Our teaching and quality-control labs heat and stir liquids in glassware, on open benches and in fume hoods.
We need a digital hotplate magnetic stirrer with a round plate, built in our own works at 10,000 a year.

1. It takes flat-based glassware up to a 1 litre conical flask, 131 mm across the base. It must also carry a full vessel of 220 N, set down within 15 mm of the centre.
2. The plate must reach at least 300 °C. Staff judge colour changes against it, so it must be white. It is wiped with water and 70% ethanol.
3. It stirs water-like liquids from 120 to 1,300 rpm, with nothing of the unit in the liquid.
4. If the temperature control fails in any way, heating must still stop by itself.
5. The display must warn of a hot plate even after the user has switched the unit off, for as long as the cord is in.
6. Heat and speed are set separately by a gloved hand that stays clear of the hot plate.
7. Supply is 230 V through an IEC 60320 C13 cord. Four units share a bench circuit with other equipment, so each may draw at most 750 W at 230 V.
8. Bench space is 180 mm wide and 310 mm deep, plugs and cords apart. Height is at most 110 mm and mass under 3 kg.
9. Spills over a hot plate happen weekly. Protection is IP21.
10. It must accept our 12 mm stand rods with M10 x 1.5 foot, PT1000 probes with three-pin DIN 41524 plug, and a nine-pin RS-232 cable.
11. It must pass IEC 61010-1 and IEC 61010-2-010.
12. We are an aluminium foundry with a press shop. A casting die may have two sliding cores at most, and our largest press is 100 tonnes.

---

**What the numbers ask**

A bare plate 135 mm across with a 12.5 mm rim has 0.0196 m² of outer surface. At 340 °C it radiates about 6.8 kW/m² and loses another 3.2 kW/m² to air, so 0.0196 × 10,000 = 196 W. A 600 W heater leaves most of its power for the liquid, and with motor and electronics the unit draws 650 W.

The vessel's 220 N will stand on three posts at 48 mm radius. With the load 15 mm off centre toward one post, that post takes 220 × (1/3 + 2 × 15 / (3 × 48)) = 119 N.

**Hot end behind, hands in front**

The plate could cover the whole case, with the controls on the front wall below it. That saves depth, but it puts the fingers under a hot, dripping rim. I use the depth on offer instead. The panel slopes at 22° at the front and the plate sits behind it, in a case 160 x 280 mm. The knobs end about 80 mm ahead of the plate's edge. The deck lies 4.5 mm below the panel's crest, so a spill on the deck meets a step before it reaches the panel.

**Getting the magnet close to the bar**

A closed deck would seal best. Its underside is at 58 mm, so with 2 mm of clearance the magnet's top would lie 41.5 mm below the plate's top. The field falls steeply with distance, so I open the deck and let the rotor stand up through it. The magnet's top is then 14.5 mm below the plate's top.

The price is a hole in the deck. A cast dam 16.5 mm high surrounds it.

The magnet is one ferrite slab, 56 x 40 x 8 mm, on an aluminium hub fixed straight to a brushless motor. Neodymium pulls harder, but common grades weaken for good between 80 and 150 °C, and this magnet turns 2 mm under the heater's backing plate. Plate, heater and backing plate are non-magnetic.

**A thin heater pressed to a thin plate**

Glass-ceramic is white and easy to clean, but it conducts about 1.6 W/mK. At 7 W/cm², 4 mm of it drops 175 K. Cast aluminium at about 100 W/mK drops 3 K over 4.5 mm. So the plate is A380 with a white ceramic coat good to 450 °C.

A sheathed rod heater would add 6 to 8 mm between magnet and bar. I use nichrome foil 0.05 mm thick between two 0.4 mm mica sheets. Its 5.3 m of track, 1.3 mm wide, gives 1.08 × 5.3 / 0.065 = 88 ohm, and 230² / 88 = 601 W. I estimate the foil at 520 °C, still to be measured.

Under the mica lies a 6 mm ceramic-fibre pad. A 2 mm stainless backing plate squeezes it to 4.75 mm, which holds the foil against the aluminium. Six M3 screws in 3.8 mm holes let the plate grow about 0.2 mm more than the backing plate.

Two PT1000 sensors lie in a groove in the plate. One controls. The other feeds a separate comparator that drops both heater relays. I set its trip near 414 °C, between the 340 °C working limit and the coat's 450 °C.

**Keeping heat and water out of the case**

Solid insulation down to the deck would soak up spills. Two polished stainless shields, 9.5 mm apart, reflect the heat and let water through. They are 141 mm across, so drips from the plate's edge land on their sloping rims and run off to the deck. Water that gets further in drains outside the dam.

The posts are stainless tubes over M4 studs. With the backing plate 200 K above the deck, three of them conduct 3 × 16 × 26e-6 × 200 / 0.02 = 12 W. Pairs of disc springs under the deck, set to 150 N, keep the stack tight as the studs lean with the heat.

The sensor leads and the plate's earth wire pass through a cast chimney as high as the dam. The two heater leads run in steatite tubes sealed into the deck with silicone.

**Two castings, two slides**

A folded steel deck would need its dam, chimney and raised pads drawn or welded on. Die casting gives them in one piece. The two shells have about 0.13 m² of 3 mm wall, or 1.1 kg in aluminium. Zinc would add some 1.5 kg and break the 3 kg limit.

All three sockets share one bay between the rear legs, so one slide forms the bay and its cut-outs. The second slide forms the rocker's seat in the left flank. The upper shell needs none. Both castings have 1 to 2.5° of draft on most walls and bosses, and are tapped and powder coated.

**Power and controls**

The two-pole rocker breaks only the heater's supply. The 24 V supply stays live, so the display can keep warning. The triac gives off 3 W, and a silicone pad carries this heat to the tray.

Two push encoders set heat and speed. Their knobs are 32 mm across with 10 mm between them, and a press travels 0.5 mm. A polyester overlay and one clear pane close the panel, and a 1.5 mm sill rings each shaft.

**Small pieces and bought parts**

Mica, felt, pads and the window are cut on steel-rule dies. Foil and overlay are laser cut. The backing plate is blanked in one stroke: 595 mm of edge × 2 mm × 500 MPa = 595 kN, or 61 tonnes. The shields are blanked and drawn, with their holes pierced afterwards. Hub and feet are turned, and the knobs are moulded.

Motor, encoders, display, rocker, sockets, sensors, triac and fasteners are bought.

**Order of assembly**

1. Build the heater pack on the inverted plate and clamp it.
2. Add heater tubes, posts and shields, lower the upper shell over the studs, and fit springs and nuts.
3. Fit display board, window, overlay and knobs.
4. Fit feet, sockets, rocker and main board to the tray, then motor and rotor.
5. Lay the upper shell upside down beside the tray, wire it, and close the case with four screws from below.

**Check against the brief**

1. Glassware: met, with little to spare; the flat top is 131.6 mm across, so a 131 mm flask overhangs if it is set off centre. The 220 N load is to be tested hot, because A380 softens at these temperatures.
2. 300 °C: met by the heat sum, with the plate rated to 340 °C. White and wipeable: met.
3. Speed: met at the motor, 100 to 1,500 rpm. The bar's hold is to be tested. I expect it to slip at 4 to 8 N mm of drag, so thick liquids are outside this design. Nothing of the unit in the liquid: met, as the magnet drives a loose bar through the plate.
4. Independent cut-out: to be tested, trip point and each fault in turn.
5. Hot warning: its 24 V supply stays live; the warning itself is to be tested. The cost is that the rocker does not isolate the unit; only pulling the cord does.
6. Controls: missed, because of the rocker. The two knobs are separate and clear of the plate. Use in gloves is to be tested, since the knobs are only 10 mm apart. The rocker is on the left flank, below the plate's rim, where a hot spill can scald the hand that switches off. Before release it must move to the panel, left of the knobs, as a drip-proof type, with the display board cut back around it. The model doesn't have this change, which still has to be worked out. The present rocker reaches 20 mm behind its rim, tabs included. Beside the knobs its tabs would end 6 mm above the tray's floor, too close for straight push-on receptacles. The move therefore needs a shallower switch or angled receptacles, a path for the mains leads past the main board into the upper shell, and safe distances between live parts and the display board.
7. Power: met, 650 W at 230 V.
8. Size and mass: met, 160 x 280 x 97.5 mm and 2.42 kg.
9. IP21: to be tested, and so are spills over a plate at 340 °C, which the drip test doesn't cover.
10. Rod, probe and serial cable: met. The rod stands 14 mm from the plate's edge.
11. IEC 61010: to be tested, with earth resistance and case temperature first.
12. Tooling: met, two slides and 61 tonnes. Output of 10,000 a year isn't shown yet; cycle times, above all for casting and for laser cutting the foil, must be worked out before release.

The rotor's tightest gap is 1.9 mm, between the magnet's screw head and the backing plate. It needs checking on hot units that carry the full 220 N, since the load bends the deck toward the rotor.

design.py (build123d, millimetres) builds the pieces and their assembly, and ends with product, the parts list, where each made piece names the folder of its shop programs. Its other words: bodies: what moves as one, the first standing still; joins: how the copies of a body hold; joints: a tree, each at 0 in the pose drawn; holds_by: the pair that keeps a setting, or hand, or load; loose: taken away before the rest moves; stops: copies that meet at the end of a range; followers: pushed along until they touch; springs: their two ends; order: each copy with the way it comes from, and how far; show: about six seconds of the product at work; carries: the load of its use; yearly: how many are made in a year; spec: the ratings, loads, sizes and flows of such a product; harnesses: wires and cables with their ends, holds and runs, cut to length. Part 1 of 2:

FILE: design.py
"""Digital hotplate magnetic stirrer: 230 V, 600 W plate to 340 C, 100 to 1500 rpm."""
import math
from functools import cache

from build123d import *


# Case
WIDTH, LENGTH, CORNER_R, EDGE_R = 160, 280, 9, 2
WALL, DRAFT, CORE_DRAFT, BOSS_DRAFT = 3, 1, 1.5, 2.5
BASE_Z, NOSE_Z, CREST_Z, DECK_Z = 13, 32, 65.5, 61
SLOPE, CREST_R, STEP_Y, BACK_Y = 22, 20, 99, 260
SEAM, REVEAL = 3.5, 0.3  # the seam runs this far under the top; the tray stands this far in
LIP, LIP_PLAY, RIM = 2, 0.5, 6.5
FLANK_X, BAND_Z, BAND_Y, TOWER_Y = 68.5, 47, 18, 250
RIBS, RIB_Y, RIB_PITCH, RIB_W, RIB_H = 5, 170, 11, 3, 0.8
BAY_X, BAY_Y, BAY_WALL = 61, 257, 4  # the socket bay between the rear legs
FOOT_X, FOOT_YS, FOOT_D, NECK_D, NECK_H, FOOT_STUD = 67.5, (13.5, 267), 16, 10, 4, 7
SOLE_D, SOLE_T = 14, 1
ROD_AT, ROD_BOSS_D, ROD_PAD, ROD_DEPTH = (67, 242), 18, 1.5, 15  # M10 socket for the foot of a 12 mm stand rod
CAP_D, CAP_H, CAP_STEM = 14, 4, 7
CAP_NECK_D, CAP_NECK_H = 11, 1.5  # a fingertip hooks under the head
CASE_SCREWS, CASE_BOSS_Z = [(x, y) for x in (-60, 60) for y in (100, 229)], 43
TRAY_EARTHS, TRAY_BOSS_Z, LID_EARTHS, LID_BOSS_Z = [(-2, 226), (30, 222)], 24, [(28, 240), (62, 208)], 50
MAINS_CLIP, LID_CLIPS, CLIP_D, CLIP_T, CLIP_REACH = (-48, 176), [(-47, 166), (46, 163)], 4, 1.2, 10  # screws of the cable clips
DRAINS, DRAIN_D = [(-12, 185), (12, 185)], 4  # in the floor under the motor
FLOOR_Z, TAN = BASE_Z + WALL, math.tan(math.radians(SLOPE))
CREST_Y = (CREST_Z - NOSE_Z) / TAN
ROD_FLOOR_Z = DECK_Z + ROD_PAD - ROD_DEPTH
FEET = [(x, y) for y in FOOT_YS for x in (-FOOT_X, FOOT_X)]

# Panel: x across, y up the slope, z out of its face
PANEL = Location((0, 0, NOSE_Z), (SLOPE, 0, 0))
OVERLAY_W, OVERLAY_T, OVERLAY_FROM, OVERLAY_END, OVERLAY_RS = 153, 0.25, 3, 96, (6, 4)
LCD_AT, VIEW, LAMP_Y, LAMP = (-33, 64), (59.5, 27), 51, (5, 2, 7)
KNOB_XS, KNOB_Y, KNOB_D, KNOB_FACE_D, KNOB_LIFT, KNOB_H, FLUTES = (7.5, 49.5), 23.5, 32, 27, 1.7, 10, 60
PANE, PANE_AT, GLASS, GLASS_Z = (124, 42, 0.5), (-6, 64), (63, 31, 2.8), -1.3  # one pane seals display and lamps
SILL_D, SILL_H = 13, 1.5  # under each knob a sill keeps drips from the shaft
BORE_PLAY, BORE_DRAFT, CRUSH_R, CRUSH, SLIT = 0.1, 0.5, 0.5, 0.04, 1.2  # ribs in the knob's slit boss spring 0.08 across the shaft
LCD_PINS = [((k - 6) * 2.54, y) for y in (-16.5, 16.5) for k in range(13)]  # 4 commons, 20 segments, backlight
DISPLAY, DISPLAY_AT, DISPLAY_Z = (136, 73), (-1, 48.5), -11.5
DISPLAY_SCREWS = [(-60, 24), (28.5, 22), (62, 38), (60, 78), (10, 78)]
SHAFT_D, SHAFT_FLAT, SHAFT_TOP, FLAT_L, BUSH_TOP, PUSH = 6, 4.5, 21.5, 7, 11.5, 0.5  # 11 mm encoder with 6 mm D shaft
ENCODER_PINS, ENCODER_LUG, LAMP_PINS = [(-2.5, -7.5), (0, -7.5), (2.5, -7.5), (-2.5, 7), (2.5, 7)], 5.6, [(-1.27, 0), (1.27, 0)]

# Hot stack, about the plate's axis
AXIS_Y, PLATE_D, PLATE_RIM, PLATE_EDGE_R = 185, 135, 12.5, 1.5
PLATE_T, SKIRT_T, BOSS_D, BOSS_H, PACK_D, BACKING_D = 4.5, 3, 8, 5.6, 124, 127
POST_R, POSTS, BOSS_R, CLAMPS, EARTH = 48, (30, 150, 270), 58.5, (30, 90, 150, 210, 270, 330), (0,)  # radii and angles
MICA_T, PAD_T, BACKING_T, NOTCH_W, CREEPAGE = 0.4, 6, 2, 9, 3
FOIL_T, TRACK, TRACK_PITCH, HAIRPINS, ELEMENT_X = 0.05, 1.3, 1.65, 32, -54  # 5.3 m of track: 88 ohm, 7 W/cm2
LANE, WIDE_LANE, WIDE_X = 6, 17, 37  # free of foil for the sensors, and wider at its ends for the leads
SENSOR, SENSORS, SLIP_W = (8, 2.2, 1), [(11, -1.5), (11, 1.5)], 2.8  # control and cut-out
GROOVE_X, GROOVE_H, LEADS_X, LEADS_D = 6, 2.1, 43, 6  # the sensors' groove runs out to a hole through the pack
SHIELD_D, SHIELD_T, SHIELD_RISE, SHIELD_LAND, SHIELD_PITCH = 141, 0.5, 3.5, (56, 62.5), 10
SHIELD_Z, SHIELD_DISH, SHIELD_FLOOR_R, SHIELD_HOLE = 65, 1.5, 53.5, 72  # the floors drain outside the dam
OPENING_D, DAM_D, DAM_Z, GUARD_Z = 62, 67.5, 77.5, 53.5
CHIMNEY_X, CHIMNEY_D, CHIMNEY_BORE = 45, 11.5, 6.3  # takes the sensors' leads and the plate's earth wire through the shields
SLEEVE_D, SLEEVE_WALL, POST_L = 6.5, 1, SHIELD_PITCH - SHIELD_T
STUD_L, STUD_HOLE, STUD_PAD_D, DISC_H = 35, 5, 13, 0.5  # each disc spring is set 0.1 down, to 150 N
TUBES, TUBE_D, TUBE_L, CEMENT = [(-46.5, -5.5), (-46.5, 5.5)], 7, 37, 0.2
TAIL_W, TAIL_T, TAIL_L, TAIL_FOOT, TAIL_R = 2.8, 0.5, 46, 7, 1  # the heater's cold ends, which end as 2.8 x 0.5 push-on tabs
BACKING_Z = SHIELD_Z + 2 * SHIELD_PITCH
SEAT_Z = BACKING_Z + BACKING_T + MICA_T + BOSS_H  # the backing plate seats on the bosses and squeezes the pad by a fifth, which presses the foil to the plate
FOIL_Z = SEAT_Z - MICA_T - FOIL_T
TUBE_Z = FOIL_Z - TAIL_R - TUBE_L
PLATE_Z = SEAT_Z + PLATE_T
SENSOR_Z = SEAT_Z + GROOVE_H - MICA_T - SENSOR[2]
ELEMENT_R = PACK_D / 2 - CREEPAGE

# Drive
MOTOR_Z, MOTOR_W, MOTOR_T, MOTOR_D, MOTOR_H, MOTOR_HOLES = 46, 56, 3, 52, 28, 46
SPINDLE_D, SPINDLE_FLAT, SPINDLE_TOP = 6, 5.5, 63.5
HUB_Z, HUB_H, HUB_D, HUB_FLANGE_D, HUB_FLANGE_T, HUB_BORE, GRUB_Z = 53, 22, 15, 24, 3, 11, 5.5
MAGNET_D, MAGNET_W, MAGNET_T, MAGNET_SEAT, MAGNET_BORE, MAGNET_WASHER_T = 56, 40, 8, 4, 7, 1
SPIGOT_D, SPIGOT_H = MAGNET_BORE - 0.1, 3.5  # centres the magnet
MOTOR_SCREWS = [(x * MOTOR_HOLES / 2, AXIS_Y + y * MOTOR_HOLES / 2) for x in (-1, 1) for y in (-1, 1)]

# Main board (places on it are from its middle) and sockets
MAIN, MAIN_Y, MAIN_Z, BOARD_T, NOTCH_R = (126, 108), 99, 22.5, 1.6, 9.5
MAIN_SCREWS = [(-57.5, 28), (57.5, 19), (-57.5, -22), (57.5, -22), (1, 47), (25, 47), (0, -49)]
TRIAC_AT, TRIAC_T, TRIAC_PINS, THERMAL = (12.5, 45), 4.5, [(-5.08, -12), (0, -12), (5.08, -12)], (13, 19, 2)
SOCKET_Z, INLET_X, SERIAL_X, PROBE_X, SWITCH_Y, SWITCH_Z = 36, -35, 10, 44, 208.5, 27.5
INLET_CUT, INLET_LUG, INLET_DEPTH = (27.5, 32), 20, 24  # IEC 60320 C14 with fuse drawer
SERIAL_CUT, SERIAL_LUG, SERIAL_PITCH = (19.8, 11.2), 12.5, (2.77, 2.84)  # D-sub 9
PROBE_CUT, PROBE_LUG = 15.5, 11.1  # DIN 41524
SWITCH_RIM, SWITCH_CUT, SWITCH_DEPTH = (21, 24), (19.2, 22), 12.5  # two-pole rocker
POLES, TAB_T, TAB_W, CHAMBER_W, CHAMBER_Z = (-5.5, 5.5), 0.8, 4.8, 7, -11  # each pole has a chamber of its own
SWITCH_TABS = [(x, y) for y in POLES for x in (0, 7)]  # live in and out, neutral in and out
ROCKER_Z, ROCKER_R, ROCKER_UNDER, ROCKER_TILT, GUIDE_D, GUIDE_L = 1, 8.3, 2, 10, 4.8, 7.5
CRADLE_Z, CRADLE_W, BLADE_ENDS, BLADE_T, BLADE_TILT, CONTACT_X, CONTACT_D, CONTACT_H = -10, 3.4, (-4, 6), 0.5, 10, 4.9, 2, 0.5
PLUNGER_D, PLUNGER_L, PLUNGER_R, PLUNGER_FLOOR, PLUNGER_LIFT = 3.2, 6, 1, 1.5, 0.6  # lengths from the middle of its round nose
COIL_D, COIL_WIRE, COIL_FREE, COIL_RATE = 2.2, 0.3, 10, 1.1  # the plungers' springs, with 11 active coils
BLADE_TOP = TAB_T / 2 + BLADE_T
PLUNGER_REACH = ((ROCKER_Z - CRADLE_Z) * math.cos(math.radians(BLADE_TILT)) - BLADE_TOP - PLUNGER_R) / math.cos(math.radians(ROCKER_TILT + BLADE_TILT))
BAY_SCREWS = [(x + s * lug, BAY_Y, SOCKET_Z) for x, lug in ((INLET_X, INLET_LUG), (PROBE_X, PROBE_LUG), (SERIAL_X, SERIAL_LUG)) for s in (-1, 1)]
RIBBON_X, RIBBON_YS = 23.4, (-4, 67)  # pin 1 of the 14-way headers on main and display board
RIBBON = ["+5V", "GND", "CS", "WR", "DATA", "BACKLIGHT", *[f"{knob}_{line}" for knob in ("HEAT", "STIR") for line in ("A", "B", "PUSH")], "HEAT_LAMP", "STIR_LAMP"]
HEAT_PAD_Z = MAIN_Z - TRIAC_T - 0.75 * THERMAL[2]  # the thermal pad is squeezed by a quarter

PITCH, CLEAR, SPRING_T, WASHER_T, LUG_T = {3: 0.5, 4: 0.7, 5: 0.8, 10: 1.5}, {3: 3.4, 4: 4.5}, {3: 0.8, 4: 0.9}, 0.8, 0.8
UP, DOWN = (Align.CENTER, Align.CENTER, Align.MIN), (Align.CENTER, Align.CENTER, Align.MAX)
FLIP = Rot(180, 0, 0)
AXIS = Pos(0, AXIS_Y)
SWITCH = Plane((0.5 - FLANK_X, SWITCH_Y, SWITCH_Z), (0, 0, 1), (-1, 0, 0)).location
ROCKER_OFF = SWITCH * Pos(0, 0, ROCKER_Z) * Rot(0, -ROCKER_TILT, 0)
CLIPS = [Pos(*MAINS_CLIP, TRAY_BOSS_Z), *[Pos(*at, LID_BOSS_Z) * Rot(0, 180, 0) for at in LID_CLIPS]]  # mains, heater, sensors


def ring(angles, r):
    return [(r * math.cos(math.radians(a)), r * math.sin(math.radians(a))) for a in angles]


def on_panel(x, y, z=0):
    return PANEL * Pos(x, y, z)


def in_bay(x, out=0):
    """On the rear wall, z pointing out of it."""
    return Plane((x, BAY_Y + out, SOCKET_Z), (-1, 0, 0), (0, 1, 0)).location


# Tapped holes: mouth (z points out of it), thread, thread's depth, blind or through
UPPER_TAPS = [*[(Pos(*at, CASE_BOSS_Z) * FLIP, 4, 9, True) for at in CASE_SCREWS],
              *[(Pos(*at, LID_BOSS_Z) * FLIP, 4, 7.5, True) for at in LID_EARTHS + LID_CLIPS],
              *[(on_panel(*at, DISPLAY_Z) * FLIP, 3, 5.5, True) for at in DISPLAY_SCREWS],
              (Pos(*ROD_AT, DECK_Z + ROD_PAD), 10, ROD_DEPTH, True)]
LOWER_TAPS = [*[(Pos(*at, BASE_Z) * FLIP, 5, FOOT_STUD + 1, False) for at in FEET],
              *[(Pos(*at, MOTOR_Z), 4, 8.5, True) for at in MOTOR_SCREWS],
              *[(Pos(*at, TRAY_BOSS_Z), 4, 7.5, True) for at in [*TRAY_EARTHS, MAINS_CLIP]],
              *[(Pos(x, MAIN_Y + y, MAIN_Z), 3, 5.5, True) for x, y in MAIN_SCREWS],
              *[(in_bay(x), 3, BAY_WALL + 1, False) for x, _, _ in BAY_SCREWS]]
PLATE_TAPS = [*[(Pos(*at, -PLATE_T - BOSS_H) * FLIP, 3, 7.6, True) for at in ring(CLAMPS, BOSS_R)],
              (Pos(BOSS_R, 0, -PLATE_RIM) * FLIP, 4, 9, True)]


def tapped(taps):
    """What drill and tap take away; under a blind thread a flat drill goes 1.5 pitches on."""
    with BuildPart() as holes:
        for mouth, d, depth, blind in taps:
            with Locations(mouth):
                Cylinder(d / 2, depth, align=DOWN)
                Cylinder((d - PITCH[d]) / 2, depth + 1.5 * PITCH[d] * blind, align=DOWN)
    return holes.part


def drafted(outline, start, end, draft):
    """A prism with that outline at height start, which narrows toward height end."""
    prism = extrude(outline, abs(end - start), dir=(0, 0, 1), taper=draft, mode=Mode.PRIVATE)
    return Pos(0, 0, start) * (prism if end > start else mirror(prism, Plane.XY, mode=Mode.PRIVATE))


def bosses(places, d, tip, root, draft=BOSS_DRAFT):
    """Cones that are d across at height tip and widen toward height root."""
    r = d / 2 + abs(tip - root) * math.tan(math.radians(draft))
    with BuildPart() as cones:
        with Locations(*[(*at, min(tip, root)) for at in places]):
            Cone(*((r, d / 2) if tip > root else (d / 2, r)), abs(tip - root), align=UP)
    return cones.part


def patch(x0, x1, y0, y1, r):
    with BuildSketch() as outline:
        with Locations(((x0 + x1) / 2, (y0 + y1) / 2)):
            RectangleRounded(x1 - x0, y1 - y0, r)
    return outline.sketch


def plan(inset, back=LENGTH + 20):
    """The case's outline from above; the sloping back cuts it short."""
    return patch(inset - WIDTH / 2, WIDTH / 2 - inset, inset, back, CORNER_R - inset)


@cache
def under(depth):
    """All that lies deeper than depth under the case's top: panel, crest, step, deck and sloping back."""
    lean = (LENGTH - BACK_Y) / (DECK_Z - BASE_Z)
    top = [(CREST_Y, CREST_Z), (STEP_Y, CREST_Z), (STEP_Y + CREST_Z - DECK_Z, DECK_Z), (BACK_Y, DECK_Z)]
    with BuildPart() as region:
        with BuildSketch(Plane.YZ) as side:
            Polygon((-60, -60), (BACK_Y + lean * (DECK_Z + 60), -60), *top[::-1], (-60, NOSE_Z - 60 * TAN), align=None)
            if depth:
                offset(amount=-depth, kind=Kind.INTERSECTION)
            corners = side.vertices().filter_by(lambda v: v.Y > NOSE_Z).sort_by(Axis.X)
            for corner, r in zip(corners, (CREST_R - depth, 4 - depth, 2 + depth, 4 - depth)):
                fillet(side.vertices().sort_by_distance(corner)[0], max(r, 0.5))
        extrude(amount=WIDTH, both=True)
    return region.part


def panel_window(at, w, h, depth):
    """An opening along the die's pull that is w x h, square to the panel, down to that depth."""
    low, high = (on_panel(at[0], at[1] + s * h / 2, z).position for s, z in ((-1, 0), (1, -depth)))
    return drafted(patch(low.X - w / 2, low.X + w / 2, low.Y, high.Y, 1), CREST_Z + 1, low.Z - 2 * WALL, DRAFT)


@cache
def upper_room():
    """The hollow under the upper shell's skin."""
    with BuildPart() as room:
        add(drafted(plan(RIM, TOWER_Y + 1), BASE_Z + 7, CREST_Z, CORE_DRAFT))
        add(under(WALL), mode=Mode.INTERSECT)
        add(AXIS * bosses(ring(POSTS, POST_R), 11, DECK_Z, DECK_Z - WALL - 0.5, 10))  # seats of the post nuts
    return room.part


def leg_gap():
    """Opens the sloping back over the sockets, and leaves two legs."""
    return drafted(patch(-BAY_X - 1, BAY_X + 1, BAY_Y - BAY_WALL, LENGTH + 40, 2), BASE_Z, DECK_Z - SEAM, CORE_DRAFT)


@cache
def upper_casting():
    with BuildPart() as inside:
        add(bosses(CASE_SCREWS, 8, CASE_BOSS_Z, CREST_Z, CORE_DRAFT))
        add(bosses(LID_EARTHS + LID_CLIPS, 8.5, LID_BOSS_Z, DECK_Z))
        add(bosses([(0, AXIS_Y)], DAM_D, GUARD_Z, DECK_Z))  # keeps wires from the rotor
        add(bosses([ROD_AT], ROD_BOSS_D - 1, ROD_FLOOR_Z, DECK_Z, CORE_DRAFT))
        add(bosses([ROD_AT], ROD_BOSS_D - 9, ROD_FLOOR_Z - 4, ROD_FLOOR_Z, 45))  # shuts the socket's end
        with BuildPart(mode=Mode.PRIVATE) as pillars:  # drawn along the pull, with ends parallel to the panel
            for at in DISPLAY_SCREWS:
                x, y, z = on_panel(*at, DISPLAY_Z).position
                add(drafted(patch(x - 4, x + 4, y - 6.5, y + 4, 3.5), z + 14, z - 3, BOSS_DRAFT))
            split(bisect_by=Plane(on_panel(0, 0, DISPLAY_Z)))
        add(pillars)
        add(under(1), mode=Mode.INTERSECT)
    with BuildPart() as lip:  # drops inside the tray's rim
        add(drafted(plan(REVEAL + WALL + LIP_PLAY, BAY_Y - BAY_WALL), CREST_Z + 1, BASE_Z, CORE_DRAFT))
        add(under(1), mode=Mode.INTERSECT)
        add(under(SEAM + LIP), mode=Mode.SUBTRACT)
    with BuildPart() as shell:
        add(drafted(plan(0), CREST_Z + 1, BASE_Z, DRAFT))
        add(under(0), mode=Mode.INTERSECT)
        skin = shell.faces().filter_by(lambda f: f.normal_at().Z > 0.1).edges()
        sides = shell.faces().filter_by(lambda f: -0.1 < f.normal_at().Z < 0).edges()
        fillet([e for e in skin if e in sides], EDGE_R)
        add(under(SEAM), mode=Mode.SUBTRACT)
        add(lip)
        with Locations(AXIS):  # every opening in the deck stands above a spill
            add(bosses([(0, 0)], DAM_D, DAM_Z, DECK_Z - 0.5, CORE_DRAFT))
            add(bosses([(CHIMNEY_X, 0)], CHIMNEY_D, DAM_Z, DECK_Z - 0.5, CORE_DRAFT))
            add(bosses(ring(POSTS, POST_R), STUD_PAD_D, SHIELD_Z, DECK_Z - 0.5, 30))
            x, y = TUBES[1]
            add(drafted(patch(x - 6.5, x + 6.5, -y - 6.5, y + 6.5, 6), DECK_Z - 0.5, SHIELD_Z - 0.5, 10))
        add(bosses([ROD_AT], ROD_BOSS_D - 2, DECK_Z + ROD_PAD, DECK_Z - 0.2, 30))
        add(upper_room(), mode=Mode.SUBTRACT)
        add(inside)
        add(leg_gap(), mode=Mode.SUBTRACT)
        add(bosses([ROD_AT], 7, ROD_FLOOR_Z, DECK_Z + ROD_PAD), mode=Mode.SUBTRACT)  # cored for the tap's drill
        edge = OVERLAY_W / 2 + 0.2
        recess = drafted(patch(-edge, edge, on_panel(0, OVERLAY_FROM).position.Y - 0.3, OVERLAY_END + 0.3, OVERLAY_RS[1]), CREST_Z + 1, NOSE_Z - 1, 0)
        add(recess - under(OVERLAY_T), mode=Mode.SUBTRACT)
        add(panel_window(PANE_AT, PANE[0] + 1, PANE[1] + 1.2, 0.8) - under(OVERLAY_T + PANE[2]), mode=Mode.SUBTRACT)
        add(panel_window(LCD_AT, GLASS[0] + 1.5, GLASS[1] + 5, WALL), mode=Mode.SUBTRACT)
        for x in KNOB_XS:
            add(panel_window((x, LAMP_Y), LAMP[0] + 1.5, LAMP[1] + 1.5, WALL), mode=Mode.SUBTRACT)
        shafts = [tuple(on_panel(x, KNOB_Y, -WALL / 2).position)[:2] for x in KNOB_XS]
        add((bosses(shafts, SILL_D, CREST_Z - 15, NOSE_Z) & under(-SILL_H)) - under(1))
        add(bosses(shafts, 9, NOSE_Z, CREST_Z - 15), mode=Mode.SUBTRACT)
        for places, d in (([(0, 0)], OPENING_D), ([(CHIMNEY_X, 0)], CHIMNEY_BORE), (ring(POSTS, POST_R), STUD_HOLE), (TUBES, TUBE_D + 0.3)):
            add(AXIS * bosses(places, d, DECK_Z - WALL, DAM_Z), mode=Mode.SUBTRACT)
        add(AXIS * bosses([(0, 0)], OPENING_D, DECK_Z - WALL, GUARD_Z, 5), mode=Mode.SUBTRACT)
    return shell.part


def make_upper_shell():
    with BuildPart() as shell:
        add(upper_casting())
        add(tapped(UPPER_TAPS), mode=Mode.SUBTRACT)
    return shell.part


def scoops(inset):
    """The recess under each side's band, which follows the seam and flares at 45 degrees."""
    knee = BAND_Y + (BAND_Z - BASE_Z) / TAN
    with BuildPart() as scoop:
        with BuildSketch(Plane.YZ.offset(WIDTH / 2).shift_origin((WIDTH / 2, 0, inset * math.sqrt(2)))) as band:
            Polygon((0, -30), (LENGTH, -30), (LENGTH, BAND_Z), (knee, BAND_Z), (0, BASE_Z - BAND_Y * TAN), align=None)
            fillet(band.vertices().sort_by_distance((knee, BAND_Z))[0], CREST_R)
        extrude(amount=25, dir=(1, 0, 1), both=True)
        add(drafted(patch(FLANK_X - inset, WIDTH / 2 + 15, -10, TOWER_Y + 2 + inset, 3 + inset), BASE_Z, CREST_Z, CORE_DRAFT), mode=Mode.INTERSECT)
        mirror(about=Plane.YZ)
    return scoop.part


@cache
def lower_room():
    """The hollow of the tray, open upward."""
    with BuildPart() as room:
        add(drafted(plan(REVEAL + WALL), CREST_Z + 1, FLOOR_Z, CORE_DRAFT))
        add(scoops(WALL - 0.05), mode=Mode.SUBTRACT)
        add(drafted(patch(-BAY_X - BAY_WALL, BAY_X + BAY_WALL, BAY_Y - BAY_WALL - 0.5, LENGTH + 40, 3), BASE_Z, CREST_Z + 2, CORE_DRAFT), mode=Mode.SUBTRACT)
        fillet(room.faces().sort_by(Axis.Z)[0].edges(), 1)
        add(drafted(patch(-WIDTH / 2, WALL + 0.1 - FLANK_X, SWITCH_Y - 17, SWITCH_Y + 17, 2), BASE_Z, SWITCH_Z + 15, CORE_DRAFT), mode=Mode.SUBTRACT)  # wall behind the rocker's seat
    return room.part


def cut_out(size, r):
    """A window through a wall, of that size at its narrowest; z points out of the wall."""
    w, h = size[0] / 2 + 0.2, size[1] / 2 + 0.2
    return drafted(patch(-w, w, -h, h, r), 1, -BAY_WALL - 1, 2)


@cache
def bay():
    """The socket bay with its three cut-outs, drawn out to the rear."""
    with BuildPart() as slide:
        add(in_bay(0) * drafted(patch(-BAY_X - 1.5, BAY_X + 1.5, -30, 30, 1), 60, 0, CORE_DRAFT))
        add(in_bay(INLET_X) * cut_out(INLET_CUT, 2))
        add(in_bay(SERIAL_X) * cut_out(SERIAL_CUT, 2))
        add(in_bay(PROBE_X) * bosses([(0, 0)], PROBE_CUT, -BAY_WALL - 1, 1))
    return slide.part


def switch_window():
    """The rocker's sunken seat and cut-out in the left flank, drawn out sideways."""
    with BuildPart() as slide:
        w, h = SWITCH_RIM[0] / 2 + 1.8, SWITCH_RIM[1] / 2 + 1.8
        add(drafted(patch(-w, w, -h, h, 2), 50, 0, CORE_DRAFT))
        add(cut_out(SWITCH_CUT, 0.4))
    return SWITCH * slide.part


def wells():
    """The hollows in which the case screws sit, open downward."""
    return bosses(CASE_SCREWS, 9, CASE_BOSS_Z - WALL, BASE_Z, 2) + bosses(CASE_SCREWS, CLEAR[4], CASE_BOSS_Z, CASE_BOSS_Z - WALL, 5)


@cache
def lower_casting():
    with BuildPart() as rib:
        add(drafted(patch(FLANK_X - 1, FLANK_X + RIB_H + 0.8, -RIB_W / 2 - 0.8, RIB_W / 2 + 0.8, 1.2), BAND_Z - 7, BASE_Z + 1.5, CORE_DRAFT))
        mirror(about=Plane.YZ)
    with BuildPart() as tray:
        add(drafted(plan(REVEAL), CREST_Z + 1, BASE_Z, DRAFT))
        add(scoops(0), mode=Mode.SUBTRACT)
        fillet(tray.faces().sort_by(Axis.Z)[0].edges(), 1)
        with Locations((0, RIB_Y)):
            with GridLocations(0, RIB_PITCH, 1, RIBS):
                add(rib.part)
        add(lower_room(), mode=Mode.SUBTRACT)
        add(bosses(FEET, 10, BASE_Z + FOOT_STUD + 1, FLOOR_Z - 1))
        add(bosses(MOTOR_SCREWS, 8, MOTOR_Z, FLOOR_Z - 1, CORE_DRAFT))
        add(bosses([*TRAY_EARTHS, MAINS_CLIP], 8.5, TRAY_BOSS_Z, FLOOR_Z - 1))
        add(Pos(0, MAIN_Y) * bosses(MAIN_SCREWS, 6.5, MAIN_Z, FLOOR_Z - 1))
        x, y, w, h = TRIAC_AT[0], MAIN_Y + TRIAC_AT[1], THERMAL[0] / 2 + 0.8, THERMAL[1] / 2 + 0.8
        add(drafted(patch(x - w, x + w, y - h, y + h, 2), FLOOR_Z - 1, HEAT_PAD_Z, 10))  # takes the triac's heat
        add(bosses(CASE_SCREWS, 14, CASE_BOSS_Z, FLOOR_Z - 1, 2))
        for x, y in CASE_SCREWS:  # webs tie these bosses to the flanks
            add(drafted(patch(*sorted((x - math.copysign(2, x), math.copysign(FLANK_X - 0.3, x))), y - 7.5, y + 7.5, 1), FLOOR_Z - 1, CASE_BOSS_Z - WALL - 1, 2))
        add(wells(), mode=Mode.SUBTRACT)
        add(bosses(DRAINS, DRAIN_D, FLOOR_Z, BASE_Z, 6), mode=Mode.SUBTRACT)
        add(bosses(FEET, 3, BASE_Z + FOOT_STUD + 1, BASE_Z), mode=Mode.SUBTRACT)  # cored for the tap's drill
        add(under(SEAM), mode=Mode.INTERSECT)
        add(bay(), mode=Mode.SUBTRACT)
        add(switch_window(), mode=Mode.SUBTRACT)
    return tray.part


def make_lower_shell():
    with BuildPart() as tray:
        add(lower_casting())
        add(tapped(LOWER_TAPS), mode=Mode.SUBTRACT)
    return tray.part


def make_foot():
    with BuildPart() as foot:
        with BuildSketch(Plane.XZ) as section:
            Polygon((0, SOLE_T), (FOOT_D / 2, SOLE_T), (FOOT_D / 2, BASE_Z - NECK_H), (NECK_D / 2, BASE_Z - NECK_H), (NECK_D / 2, BASE_Z), (1.9, BASE_Z), (1.9, BASE_Z + 1.5),
                    (2.5, BASE_Z + 1.5), (2.5, BASE_Z + FOOT_STUD - 0.6), (1.9, BASE_Z + FOOT_STUD), (0, BASE_Z + FOOT_STUD), align=None)  # M5 stud
            fillet(section.vertices().group_by(Axis.X)[-1], 0.8)
        revolve(axis=Axis.Z)
    return foot.part


def make_sole():
    with BuildPart() as sole:
        Cylinder(SOLE_D / 2, SOLE_T, align=UP)
    return sole.part


def make_cap():
    with BuildPart() as cap:
        with BuildSketch(Plane.XZ) as section:  # the crests of the M10 thread squeeze the hollow stem by a sixth
            Polygon((0, CAP_H), (0, 0), (2.8, 0), (3, -CAP_STEM), (4, -CAP_STEM), (5.1, 1.5 - CAP_STEM), (5.1, 0),
                    (CAP_NECK_D / 2, 0), (CAP_NECK_D / 2, CAP_NECK_H), (CAP_D / 2, CAP_NECK_H), (CAP_D / 2, CAP_H - 0.5), align=None)
            fillet(section.vertices().group_by(Axis.X)[-1].sort_by(Axis.Y)[-1], 1.2)
        revolve(axis=Axis.Z)
    return cap.part


# The overlay lies up the panel, bends over the crest and runs on level.
BEND_R = CREST_R - OVERLAY_T
BEND_FROM = math.hypot(CREST_Y, CREST_Z - NOSE_Z) - CREST_R * math.tan(math.radians(SLOPE / 2))
LEVEL_RUN = OVERLAY_END - CREST_Y - CREST_R * math.tan(math.radians(SLOPE / 2))


def overlay_outline(end):
    with BuildSketch() as outline:
        with Locations((0, (OVERLAY_FROM + end) / 2)):
            Rectangle(OVERLAY_W, end - OVERLAY_FROM)
        fillet(outline.vertices().group_by(Axis.Y)[0], OVERLAY_RS[0])
        fillet(outline.vertices().group_by(Axis.Y)[-1], OVERLAY_RS[1])
        with Locations(LCD_AT):
            RectangleRounded(*VIEW, 1, mode=Mode.SUBTRACT)
        with Locations(*[(x, KNOB_Y) for x in KNOB_XS]):
            Circle(SILL_D / 2 + 2.5, mode=Mode.SUBTRACT)
        with Locations(*[(x, LAMP_Y) for x in KNOB_XS]):
            Rectangle(LAMP[0] + 0.3, LAMP[1] + 0.3, mode=Mode.SUBTRACT)
    return outline.sketch


def make_overlay():
    crest, cut = Axis((0, BEND_FROM, -CREST_R), (-1, 0, 0)), Plane.ZX.offset(BEND_FROM)
    flat = extrude(overlay_outline(BEND_FROM + LEVEL_RUN), -OVERLAY_T)
    with BuildPart() as overlay:
        add(flat.split(cut, Keep.BOTTOM))
        revolve(overlay.faces().sort_by(Axis.Y)[-1], crest, SLOPE)
        add(flat.split(cut, Keep.TOP).rotate(crest, SLOPE))
    return overlay.part


def make_window():
    with BuildPart() as window:
        with BuildSketch():
            RectangleRounded(*PANE[:2], 1.5)
        extrude(amount=PANE[2])
    return window.part


KNOB_CEILING = DISPLAY_Z + SHAFT_TOP - KNOB_LIFT


def make_knob():
    lean, flat = math.tan(math.radians(CORE_DRAFT)), SHAFT_FLAT - SHAFT_D / 2
    with BuildSketch() as bore:  # for the 6 mm D shaft
        Circle(SHAFT_D / 2 + BORE_PLAY)
        split(bisect_by=Plane.ZX.offset(flat + BORE_PLAY), keep=Keep.BOTTOM)
    with BuildPart() as knob:
        with BuildSketch(Plane.XZ):
            Polygon((0, KNOB_H), (0, KNOB_CEILING), (KNOB_D / 2 - 3.2, KNOB_CEILING), (KNOB_D / 2 - 2.4, KNOB_CEILING - 0.8), (KNOB_D / 2 - 2.2, 0), (KNOB_D / 2, 0),
                    (KNOB_D / 2 - lean * (KNOB_H - 1.2), KNOB_H - 1.2), (KNOB_FACE_D / 2, KNOB_H), align=None)
        revolve(axis=Axis.Z)
        with PolarLocations(KNOB_D / 2 + 0.1, FLUTES):
            with Locations(Rot(0, -CORE_DRAFT, 0) * Pos(0, 0, -1)):
                Cone(0.5, 0.65, KNOB_H + 2, align=UP, mode=Mode.SUBTRACT)
        add(drafted(offset(bore.sketch, 1.2, mode=Mode.PRIVATE), KNOB_CEILING + 0.2, KNOB_CEILING - FLAT_L + 0.5, DRAFT))
        add(drafted(bore.sketch, 0, KNOB_CEILING, BORE_DRAFT), mode=Mode.SUBTRACT)
        with BuildSketch(Plane.XY.offset(KNOB_CEILING)):  # three ribs on the round, two on the flat
            with PolarLocations(SHAFT_D / 2 + CRUSH_R - CRUSH, 3, 210, 180):
                Circle(CRUSH_R)
            with Locations(*[(x, flat + CRUSH_R - CRUSH) for x in (-1.5, 1.5)]):
                Circle(CRUSH_R)
        extrude(amount=1.5 - FLAT_L)
        add(drafted(patch(-SHAFT_D, SHAFT_D, -SLIT / 2, SLIT / 2, 0.3), 0, KNOB_CEILING, DRAFT), mode=Mode.SUBTRACT)
    return knob.part


def plate_casting(stock=0.0):
    r, lean = PLATE_D / 2, math.tan(math.radians(DRAFT)) * PLATE_RIM
    with BuildPart() as plate:
        with BuildSketch(Plane.XZ) as section:
            Polygon((0, stock), (0, -PLATE_T), (r - SKIRT_T - 2 * lean, -PLATE_T), (r - SKIRT_T, -PLATE_RIM), (r, -PLATE_RIM), (r - lean, stock), align=None)
            fillet(section.vertices().group_by(Axis.Y)[-1].sort_by(Axis.X)[-1], PLATE_EDGE_R)
            fillet(section.vertices().group_by(Axis.Y)[1].sort_by(Axis.X)[-1], 1.5)
        revolve(axis=Axis.Z)
        boss = patch(BOSS_R - BOSS_D / 2, r - 1.2, -BOSS_D / 2, BOSS_D / 2, BOSS_D / 2 - 0.5)  # tied to the skirt
        for angles, end in ((CLAMPS, -PLATE_T - BOSS_H), (EARTH, -PLATE_RIM)):
            with Locations(*[Rot(0, 0, a) for a in angles]):
                add(drafted(boss, -PLATE_T, end, BOSS_DRAFT))
    return plate.part


def make_plate():
    with BuildPart() as plate:
        add(plate_casting())
        with BuildSketch(Plane.XY.offset(-PLATE_T)):  # the sensors' groove
            with Locations(((GROOVE_X + LEADS_X) / 2, 0)):
                SlotCenterToCenter(LEADS_X - GROOVE_X, LANE)
        extrude(amount=GROOVE_H, mode=Mode.SUBTRACT)
        add(tapped(PLATE_TAPS), mode=Mode.SUBTRACT)
    return plate.part


def pack_disc(d, thickness, notches, holes=()):
    """A layer of the heater pack, notched for the plate's bosses at those angles."""
    with BuildPart() as disc:
        with BuildSketch() as outline:
            Circle(d / 2)
            with Locations(*[Rot(0, 0, a) * Pos(BOSS_R + 5, 0) for a in notches]):
                SlotCenterToCenter(10, NOTCH_W, mode=Mode.SUBTRACT)
            fillet(outline.vertices().filter_by(lambda v: math.hypot(v.X, v.Y) > d / 2 - 0.01), 1)
            for places, hole in (([(LEADS_X, 0)], LEADS_D), *holes):
                with Locations(*places):
                    Circle(hole / 2, mode=Mode.SUBTRACT)
        extrude(amount=thickness)
    return disc.part


def make_top_mica():
    return pack_disc(PACK_D, MICA_T, CLAMPS + EARTH)


def make_bottom_mica():
    with BuildPart() as mica:
        add(make_top_mica())
        with BuildSketch():  # windows for the tails' feet
            with Locations(*[(x - TAIL_FOOT / 2, y) for x, y in TUBES]):
                RectangleRounded(TAIL_FOOT + 2, TAIL_W + 1.2, 1)
        extrude(amount=MICA_T, mode=Mode.SUBTRACT)
    return mica.part


def make_insulation():
    return pack_disc(PACK_D, PAD_T, CLAMPS + EARTH, [(TUBES, TUBE_D + 0.5)])


BACKING_HOLES = [(TUBES, TUBE_D + 0.5), (ring(CLAMPS, BOSS_R), 3.8)]  # the screws have room for the plate to grow 0.2


def make_backing_mica():
    """Lies between the hot bosses and the backing plate, as a heat break."""
    return pack_disc(BACKING_D, MICA_T, EARTH, BACKING_HOLES)


def make_backing_plate():
    """The mica overhangs its hole for the sensors' leads, and keeps them from the sheared edge."""
    return pack_disc(BACKING_D, BACKING_T, EARTH, [*BACKING_HOLES, (ring(POSTS, POST_R), 4), ([(LEADS_X, 0)], LEADS_D + 2)])


def make_sensor_mica():
    with BuildPart() as slip:  # lines the groove over one sensor and the bare ends of its leads
        with BuildSketch():
            RectangleRounded(LEADS_X - GROOVE_X, SLIP_W, 1)
        extrude(amount=MICA_T)
    return slip.part


def element_path():
    """The middle line of half the element: hairpins that stand on the lane and reach as far as rim and bosses let them."""
    half, keep, path = (TRACK_PITCH + TRACK) / 2, NOTCH_W / 2 + CREEPAGE, []
    for k in range(HAIRPINS):
        x = ELEMENT_X + (2 * k + 0.5) * TRACK_PITCH
        tip = math.sqrt(ELEMENT_R ** 2 - (abs(x) + half) ** 2)
        for bx, by in ring(CLAMPS, BOSS_R):
            if by > 0 and abs(x - bx) < keep + half:
                tip = min(tip, by - math.sqrt(keep ** 2 - max(abs(x - bx) - half, 0) ** 2))
        feet = [((WIDE_LANE if abs(x + s * TRACK_PITCH) > WIDE_X else LANE) + TRACK) / 2 for s in (-1, 1)]
        left, right = x - TRACK_PITCH / 2, x + TRACK_PITCH / 2
        path += [(left, feet[0]), (left, tip - TRACK / 2), (right, tip - TRACK / 2), (right, feet[1])]
    return [(ELEMENT_X, TUBES[1][1]), *path[1:-1]]


def make_element():
    """Two like halves, joined at the far end of the lane, so that neighbouring tracks differ by few volts."""
    path = element_path()
    with BuildPart() as element:
        with BuildSketch():
            with BuildLine():
                Polyline(*path, *[(x, -y) for x, y in path[::-1]])
                offset(amount=TRACK / 2)
            make_face()
            with Locations(*[(ELEMENT_X - 1, y) for _, y in TUBES]):  # weld tabs
                Rectangle(TAIL_FOOT, TAIL_W + 1.2, align=(Align.MIN, Align.CENTER))
        extrude(amount=FOIL_T)
    return element.part


def shield_form(r):
    """A shallow dish with a level land and a sloping rim, out to radius r."""
    fall = SHIELD_RISE / (SHIELD_D / 2 - SHIELD_LAND[1])
    with BuildPart() as sheet:
        with BuildSketch(Plane.XZ):
            with BuildLine():
                FilletPolyline((0, 0), (SHIELD_FLOOR_R, 0), *[(x, SHIELD_DISH) for x in SHIELD_LAND], (r, SHIELD_DISH - (r - SHIELD_LAND[1]) * fall), radius=2)
                offset(amount=SHIELD_T, side=Side.LEFT)
            make_face()
        revolve(axis=Axis.Z)
    return sheet.part


SHIELD_HOLES = [([(0, 0)], SHIELD_HOLE), ([(CHIMNEY_X, 0)], CHIMNEY_D + 2), (ring(POSTS, POST_R), CLEAR[4]), (TUBES, TUBE_D + 1)]


def make_shield():
    with BuildPart() as shield:
        add(shield_form(SHIELD_D / 2 + 2))
        Cylinder(SHIELD_D / 2, 3 * SHIELD_RISE, mode=Mode.INTERSECT)
        for places, d in SHIELD_HOLES:
            with Locations(*places):
                Hole(d / 2)
    return shield.part


def make_post():
    with BuildPart() as tube:
        Cylinder(SLEEVE_D / 2, POST_L, align=UP)
        Hole(SLEEVE_D / 2 - SLEEVE_WALL)
    return tube.part


def make_heater_tube():
    with BuildPart() as tube:
        with BuildSketch():
            Circle(TUBE_D / 2)
            RectangleRounded(TAIL_T + 2 * CEMENT, TAIL_W + 2 * CEMENT, 0.3, mode=Mode.SUBTRACT)
        extrude(amount=TUBE_L)
    return tube.part


def make_tail():
    with BuildPart() as tail:  # its foot is lapped under the foil's tab
        with BuildLine(Plane.XZ):
            FilletPolyline((0, -TAIL_L), (0, -TAIL_T / 2), (-TAIL_FOOT, -TAIL_T / 2), radius=TAIL_R)
        with BuildSketch(Plane.XY.offset(-TAIL_L)):
            Rectangle(TAIL_T, TAIL_W)
        sweep()
    return tail.part


def make_hub():
    with BuildPart() as hub:
        Cylinder(HUB_D / 2, HUB_H, align=UP)
        with Locations((0, 0, HUB_H)):
            Cylinder(HUB_FLANGE_D / 2, HUB_FLANGE_T, align=DOWN)
        chamfer(hub.faces().sort_by(Axis.Z)[0].edges() + hub.faces().sort_by(Axis.Z)[-1].edges(), 0.5)
        with Locations((0, 0, HUB_H)):
            Cylinder(SPIGOT_D / 2, SPIGOT_H, align=UP)
        chamfer(hub.faces().sort_by(Axis.Z)[-1].edges(), 0.3)
        Hole(2)  # M4 for the magnet's screw
        Cylinder(SPINDLE_D / 2, HUB_BORE, align=UP, mode=Mode.SUBTRACT)
        Cylinder(SPINDLE_D / 2 - 0.1, HUB_BORE + 0.6, align=UP, mode=Mode.SUBTRACT)
        with Locations((0, 0, HUB_BORE + 0.6)):
            Cone(SPINDLE_D / 2 - 0.1, 0, 1.75, align=UP, mode=Mode.SUBTRACT)
        with Locations(Pos(0, 0, GRUB_Z) * Rot(0, 90, 0)):  # M4 for the set screw
            Cylinder(2, HUB_D, align=UP, mode=Mode.SUBTRACT)
    return hub.part


def make_magnet():
    with BuildPart() as magnet:  # north at one end of its face, south at the other
        with BuildSketch():
            Circle(MAGNET_D / 2)
            Rectangle(MAGNET_D, MAGNET_W, mode=Mode.INTERSECT)
        extrude(amount=MAGNET_T)
        fillet(magnet.edges().filter_by(Axis.Z), 2)
        with Locations((0, 0, MAGNET_T)):
            CounterBoreHole(MAGNET_BORE / 2, 6.5, MAGNET_T - MAGNET_SEAT)
        chamfer(magnet.faces().sort_by(Axis.Z)[0].inner_wires()[0].edges(), 0.5)
    return magnet.part


def make_thermal_pad():
    with BuildPart() as pad:
        with BuildSketch():
            RectangleRounded(*THERMAL[:2], 1)
        extrude(amount=THERMAL[2])
    return pad.part


def make_main_board():
    with BuildPart() as board:
        with BuildSketch():
            RectangleRounded(*MAIN, 2)
            with Locations(*[(x + math.copysign(5, x), y - MAIN_Y) for x, y in CASE_SCREWS]):
                SlotCenterToCenter(10, 2 * NOTCH_R, mode=Mode.SUBTRACT)
        extrude(amount=BOARD_T)
        with Locations(*MAIN_SCREWS):
            Hole(1.6)
        with Locations(TRIAC_AT):
            with Locations(*TRIAC_PINS):
                Hole(0.6)
    return board.part


def make_display_board():
    with BuildPart() as board:
        with BuildSketch():
            with Locations(DISPLAY_AT):
                RectangleRounded(*DISPLAY, 2)
            with Locations(*[(x + s * ENCODER_LUG, KNOB_Y) for x in KNOB_XS for s in (-1, 1)]):
                SlotOverall(2.8, 1.5, rotation=90, mode=Mode.SUBTRACT)
        extrude(amount=BOARD_T)
        with Locations(*DISPLAY_SCREWS):
            Hole(1.6)
        for places, pins in (([LCD_AT], LCD_PINS), ([(x, KNOB_Y) for x in KNOB_XS], ENCODER_PINS), ([(x, LAMP_Y) for x in KNOB_XS], LAMP_PINS)):
            with Locations(*places):
                with Locations(*pins):
                    Hole(0.5)
    return board.part


# Bought parts

def make_motor():
    with BuildPart() as motor:
        with BuildSketch():
            RectangleRounded(MOTOR_W, MOTOR_W, 5)
            with GridLocations(MOTOR_HOLES, MOTOR_HOLES, 2, 2):
                Circle(CLEAR[4] / 2, mode=Mode.SUBTRACT)
        extrude(amount=MOTOR_T)
        Cylinder(10, MOTOR_T + 2, align=UP)
        Cylinder(MOTOR_D / 2, MOTOR_H, align=DOWN)
        fillet(motor.faces().sort_by(Axis.Z)[0].edges(), 3)
        with Locations((MOTOR_D / 2, 0, -8)):  # the leads' outlet
            Box(6, 14, 6)
        Cylinder(SPINDLE_D / 2 + 0.03, 40, mode=Mode.SUBTRACT)
    return motor.part


def make_motor_shaft():
    top = SPINDLE_TOP - MOTOR_Z
    with BuildPart() as shaft:
        with Locations((0, 0, top)):
            Cylinder(SPINDLE_D / 2 - 0.005, top + 19.9, align=DOWN)
        chamfer(shaft.faces().sort_by(Axis.Z)[-1].edges(), 0.4)
        with Locations((SPINDLE_FLAT, 0, top)):
            Box(SPINDLE_D, SPINDLE_D, 10, align=DOWN, mode=Mode.SUBTRACT)
    return shaft.part


def make_sensor():
    with BuildPart() as sensor:
        Box(*SENSOR, align=UP)
    return sensor.part


def make_triac():
    with BuildPart() as triac:  # TO-220 with spread leads, lying under the board
        with Locations((0, -3, 0)):
            Box(10, 9, TRIAC_T, align=DOWN)
        with Locations((0, 0, -TRIAC_T)):
            Box(10, 15, 1.3, align=UP)
        with Locations((0, 4.7, 0)):
            Hole(1.9)
        for x, y in TRIAC_PINS:
            with BuildSketch(Plane.XY.offset(-2)):
                Polygon((x - 0.4, y - 0.25), (x + 0.4, y - 0.25), (x + 0.4, y + 1), (x / 2 + 0.4, y + 5), (x / 2 - 0.4, y + 5), (x - 0.4, y + 1), align=None)
            extrude(amount=0.5)
            with Locations((x, y, -2)):
                Box(0.8, 0.5, 5, align=UP)
    return triac.part


BACKLIGHT_H = GLASS_Z - GLASS[2] - DISPLAY_Z


def make_lcd_backlight():
    with BuildPart() as light:  # light guide, with the pins that clip the glass to it
        Box(*GLASS[:2], BACKLIGHT_H, align=UP)
        with Locations(*[(x, y, -3) for x, y in LCD_PINS]):
            Box(0.6, 0.4, BACKLIGHT_H + 3, align=UP)
        with Locations(*[(x, y - math.copysign(0.6, y), BACKLIGHT_H) for x, y in LCD_PINS]):
            Box(0.6, 1.6, 0.4, align=DOWN)
    return light.part


def make_lcd_glass():
    with BuildPart() as glass:
        Box(*GLASS, align=UP)
    return glass.part


def make_lcd_segments():
    with BuildPart() as segments:
        with BuildSketch():
            for x0, step, w, h, bar in ((-24.3, 8.5, 6, 12.5, 0.9), (8.4, 5.6, 3.9, 8, 0.6)):  # two fields of four digits
                for x in (x0 + k * step for k in range(4)):
                    y = h / 2 - 5
                    with Locations(*[(x + k * h / 32, y + k * (h - bar) / 2) for k in (-1, 0, 1)]):
                        Rectangle(w - 2 * bar - 0.4, bar)
                    with Locations(*[(x + s * (w - bar) / 2 + k * h / 64, y + k * h / 4) for s in (-1, 1) for k in (-1, 1)]):
                        Rectangle(bar, h / 2 - 0.8, rotation=-4)
                    with Locations((x + w / 2 + bar, bar / 2 - 5)):
                        Rectangle(bar, bar)
            for x, y, w in (*[(11.2 * k - 24.6, -10, 9) for k in range(3)], *[(6.1 * k + 8.4, -10, 4.8) for k in range(4)], (9.4, 12, 7), (17.4, 12, 7), (7.6, 7.8, 3.4)):  # flags
                with Locations((x, y)):
                    Rectangle(w, 3.2)
        extrude(amount=0.05)
    return segments.part

def make_lamp():
    with BuildPart() as lamp:
        Box(*LAMP, align=DOWN)
        with Locations(*LAMP_PINS):
            Box(0.5, 0.5, 3 + GLASS_Z - DISPLAY_Z, align=DOWN)
    return lamp.part


def make_encoder():
    with BuildPart() as body:
        Box(12, 13.2, 6.5, align=UP)
        Cylinder(3.5, BUSH_TOP, align=UP)
        with Locations((-ENCODER_LUG, 0, 0), (ENCODER_LUG, 0, 0)):
            Box(0.6, 2.1, 3, align=DOWN)
        with Locations(*[(x, y, 1.7) for x, y in ENCODER_PINS]):
            Box(0.8, 0.4, 5, align=DOWN)
        with Locations(*[(x, y - math.copysign(0.8, y), 1.7) for x, y in ENCODER_PINS]):
            Box(0.8, 2, 0.4, align=DOWN)
        with Locations((0, 0, 3)):
            Cylinder(2.55, BUSH_TOP, align=UP, mode=Mode.SUBTRACT)
    return body.part


def make_encoder_shaft():
    with BuildPart() as shaft:
        with Locations((0, 0, SHAFT_TOP)):
            Cylinder(SHAFT_D / 2, SHAFT_TOP - BUSH_TOP - PUSH, align=DOWN)
            Cylinder(2.5, SHAFT_TOP - 4, align=DOWN)
        chamfer(shaft.faces().sort_by(Axis.Z)[-1].edges(), 0.5)
        with Locations((0, SHAFT_FLAT, SHAFT_TOP)):
            Box(SHAFT_D, SHAFT_D, FLAT_L, align=DOWN, mode=Mode.SUBTRACT)
    return shaft.part


INLET_PINS = {"L": (-7, 3), "N": (7, 3), "PE": (0, 7)}  # IEC 60320 C14 from outside, earth up: live on the left


def lugged(core, lug, r, thickness):
    """A socket's flange, with a screw lug on each side."""
    with BuildPart() as flange:
        with BuildSketch():
            RectangleRounded(*core, 2)
            with Locations((-lug, 0), (lug, 0)):
                Circle(r)
            make_hull()
        extrude(amount=thickness)
        with Locations((-lug, 0), (lug, 0)):
            Hole(1.6)
    return flange.part


def make_inlet():
    with BuildPart() as inlet:
        add(lugged((31, 36), INLET_LUG, 5, 3))
        with BuildSketch():
            RectangleRounded(INLET_CUT[0] - 0.4, INLET_CUT[1] - 0.4, 2.3)
        extrude(amount=-INLET_DEPTH)
        with BuildSketch(Plane.XY.offset(3)):  # IEC 60320 C14 mouth
            Polygon((-12.3, -3.3), (12.3, -3.3), (12.3, 8.3), (7.3, 13.3), (-7.3, 13.3), (-12.3, 8.3), align=None)
        extrude(amount=-16.5, mode=Mode.SUBTRACT)
        for pin, at in INLET_PINS.items():  # earth makes first and breaks last
            with Locations((*at, -14)):
                Box(2, 4, 15.5 if pin == "PE" else 12.5, align=UP)
        with Locations(*[(*at, -INLET_DEPTH) for at in INLET_PINS.values()]):
            Box(0.8, 4.8, 8, align=DOWN)
        with BuildSketch(Plane.XY.offset(3)):  # fuse drawer
            with Locations((0, -10.2)):
                Rectangle(24, 8)
                Rectangle(23, 7, mode=Mode.SUBTRACT)
        extrude(amount=-1.5, mode=Mode.SUBTRACT)
        with Locations((-INLET_LUG, 0, 3), (INLET_LUG, 0, 3)):
            CounterSinkHole(1.6, 3.36, counter_sink_angle=90)
    return inlet.part


def make_serial_socket():
    with BuildPart() as socket:
        add(lugged((26, 12.5), SERIAL_LUG, 3, 1))
        with BuildSketch() as shell:
            Trapezoid(17, 7.9, 80, rotation=180)
            fillet(shell.vertices(), 2.5)
        extrude(amount=7)
        with BuildSketch():
            RectangleRounded(19.3, 10.7, 2.5)
        extrude(amount=-8)
        with Locations(*[(k * SERIAL_PITCH[0] / 2, (-1) ** k * SERIAL_PITCH[1] / 2, 7) for k in range(-4, 5)]):
            Hole(0.55, 5)
    return socket.part


def make_probe_socket():
    with BuildPart() as socket:
        add(lugged((17, 19), PROBE_LUG, 3.4, 1))
        with Locations((0, 0, 2)):
            Cylinder(PROBE_CUT / 2 - 0.25, 15, align=DOWN)
        with BuildSketch(Plane.XY.offset(2)):  # groove for the plug's keyed skirt, and three contacts
            Circle(6.9)
            Circle(5.9, mode=Mode.SUBTRACT)
            with Locations((0, 5.6)):
                Rectangle(2.4, 2)
            with PolarLocations(3.5, 3, 180, 270):
                Circle(0.75)
        extrude(amount=-9, mode=Mode.SUBTRACT)
    return socket.part


def make_switch():
    with BuildPart() as housing:
        Box(*SWITCH_RIM, 2, align=UP)
        chamfer(housing.faces().sort_by(Axis.Z)[-1].edges(), 0.5)
        Box(SWITCH_CUT[0] - 0.3, SWITCH_CUT[1] - 0.3, SWITCH_DEPTH, align=DOWN)
        with BuildSketch(Plane.XZ):  # snap wedges
            Polygon((9.4, -2.2), (10.3, -2.9), (9.4, -8), align=None)
            mirror(about=Plane.YZ)
        extrude(amount=4.8, both=True)
        well, landing = SWITCH_CUT[0] - 2.3, ROCKER_R * math.sin(math.asin(ROCKER_UNDER / ROCKER_R) + math.radians(ROCKER_TILT))
        with Locations((0, 0, ROCKER_Z - landing)):  # the well's floor stops the rocker both ways
            Box(well, SWITCH_CUT[1] - 1.7, 10, align=UP, mode=Mode.SUBTRACT)
        with Locations(Location((0, 0, ROCKER_Z), (90, 0, 0))):
            Cylinder(0.65, SWITCH_CUT[1] - 0.8, mode=Mode.SUBTRACT)
        with Locations(*[(*at, -SWITCH_DEPTH) for at in SWITCH_TABS]):
            Box(TAB_T, TAB_W, 7.5, align=DOWN)
        with Locations(*[(0, y, CHAMBER_Z) for y in POLES]):
            Box(well, CHAMBER_W, SWITCH_DEPTH, align=UP, mode=Mode.SUBTRACT)
        terminals = switch_terminals(well / 2)
        with Locations(*[(0, y, CRADLE_Z) for y in POLES]):
            add(terminals)
    return housing.part


def switch_terminals(wall):
    """One pole's cradle, and its fixed contact, which rises at the chamber's wall and bends over the blade."""
    with BuildPart() as terminals:
        Box(TAB_T, TAB_W, 3)
        Box(TAB_T, CRADLE_W, 3, align=UP, mode=Mode.SUBTRACT)
        Cylinder(TAB_T / 2, CRADLE_W, rotation=(90, 0, 0))
        with Locations(Rot(0, BLADE_TILT, 0) * Pos(CONTACT_X, 0, TAB_T / 2)):  # the open blade rests on a moulded pad
            Box(CONTACT_D, TAB_W, 1, align=DOWN)
        with Locations(Rot(0, -BLADE_TILT, 0) * Pos(CONTACT_X - CONTACT_D / 2, 0, BLADE_TOP + CONTACT_H)):
            Box(5.5, TAB_W, TAB_T, align=(Align.MIN, Align.CENTER, Align.MIN))
        with Locations((wall - TAB_T / 2, 0, CHAMBER_Z - CRADLE_Z)):
            Box(TAB_T, TAB_W, 4, align=UP)
    return terminals.part


def make_rocker():
    with BuildPart() as rocker:
        with BuildSketch(Plane.XZ):
            Circle(ROCKER_R)
            Polygon((0, 1.3), (-ROCKER_R, 2.8), (-ROCKER_R, -ROCKER_UNDER), (ROCKER_R, -ROCKER_UNDER), (ROCKER_R, 2.8), align=None, mode=Mode.INTERSECT)
        extrude(amount=SWITCH_CUT[1] / 2 - 1, both=True)
        Cylinder(0.6, SWITCH_CUT[1] - 0.9, rotation=(90, 0, 0))
        with Locations(*[(0, y, 0) for y in POLES]):  # guides of the plungers
            Cylinder(GUIDE_D / 2, GUIDE_L, align=DOWN)
            Cylinder(PLUNGER_D / 2 + 0.05, GUIDE_L, align=DOWN, mode=Mode.SUBTRACT)
    return rocker.part


def make_plunger():
    with BuildPart() as plunger:  # hollow for its spring, and greased
        Sphere(PLUNGER_R)
        Cone(PLUNGER_R, PLUNGER_D / 2, PLUNGER_R, align=UP)
        extrude(plunger.faces().sort_by(Axis.Z)[-1], PLUNGER_L - PLUNGER_R)
        with Locations((0, 0, PLUNGER_FLOOR)):
            Cylinder(COIL_D / 2 + 0.1, PLUNGER_L, align=UP, mode=Mode.SUBTRACT)
    return plunger.part


def make_plunger_spring():
    with BuildPart() as spring:  # as fitted
        Cylinder(COIL_D / 2, PLUNGER_REACH - PLUNGER_FLOOR, align=UP)
        Hole(COIL_D / 2 - COIL_WIRE)
    return spring.part


def make_contact_blade():
    with BuildPart() as blade:  # a see-saw about the cradle's round edge
        with BuildSketch(Plane.XY.offset(BLADE_TOP)):
            add(patch(*BLADE_ENDS, -TAB_W / 2, TAB_W / 2, 0.5))
            with Locations((0, -TAB_W / 2), (0, TAB_W / 2)):  # notches for the cradle's ears
                Rectangle(TAB_T + 0.4, TAB_W - CRADLE_W + 0.2, mode=Mode.SUBTRACT)
        extrude(amount=-BLADE_T)
        with Locations((CONTACT_X, 0, BLADE_TOP)):  # silver contact
            Cylinder(CONTACT_D / 2, CONTACT_H, align=UP)
    return blade.part


def make_clip():
    """A P-clip about its screw."""
    with BuildPart() as clip:
        with BuildSketch(Plane.XZ):
            with Locations((-CLIP_REACH, 0)):
                Rectangle(CLIP_REACH + 5, 2 * CLIP_T, align=Align.MIN)
            with Locations((-CLIP_REACH, CLIP_D / 2 + CLIP_T)):
                Circle(CLIP_D / 2 + CLIP_T)
                Circle(CLIP_D / 2, mode=Mode.SUBTRACT)
        extrude(amount=5, both=True)
        fillet(clip.edges().filter_by(Axis.Z).group_by(Axis.X)[-1], 4)
        Hole(2.2)
    return clip.part
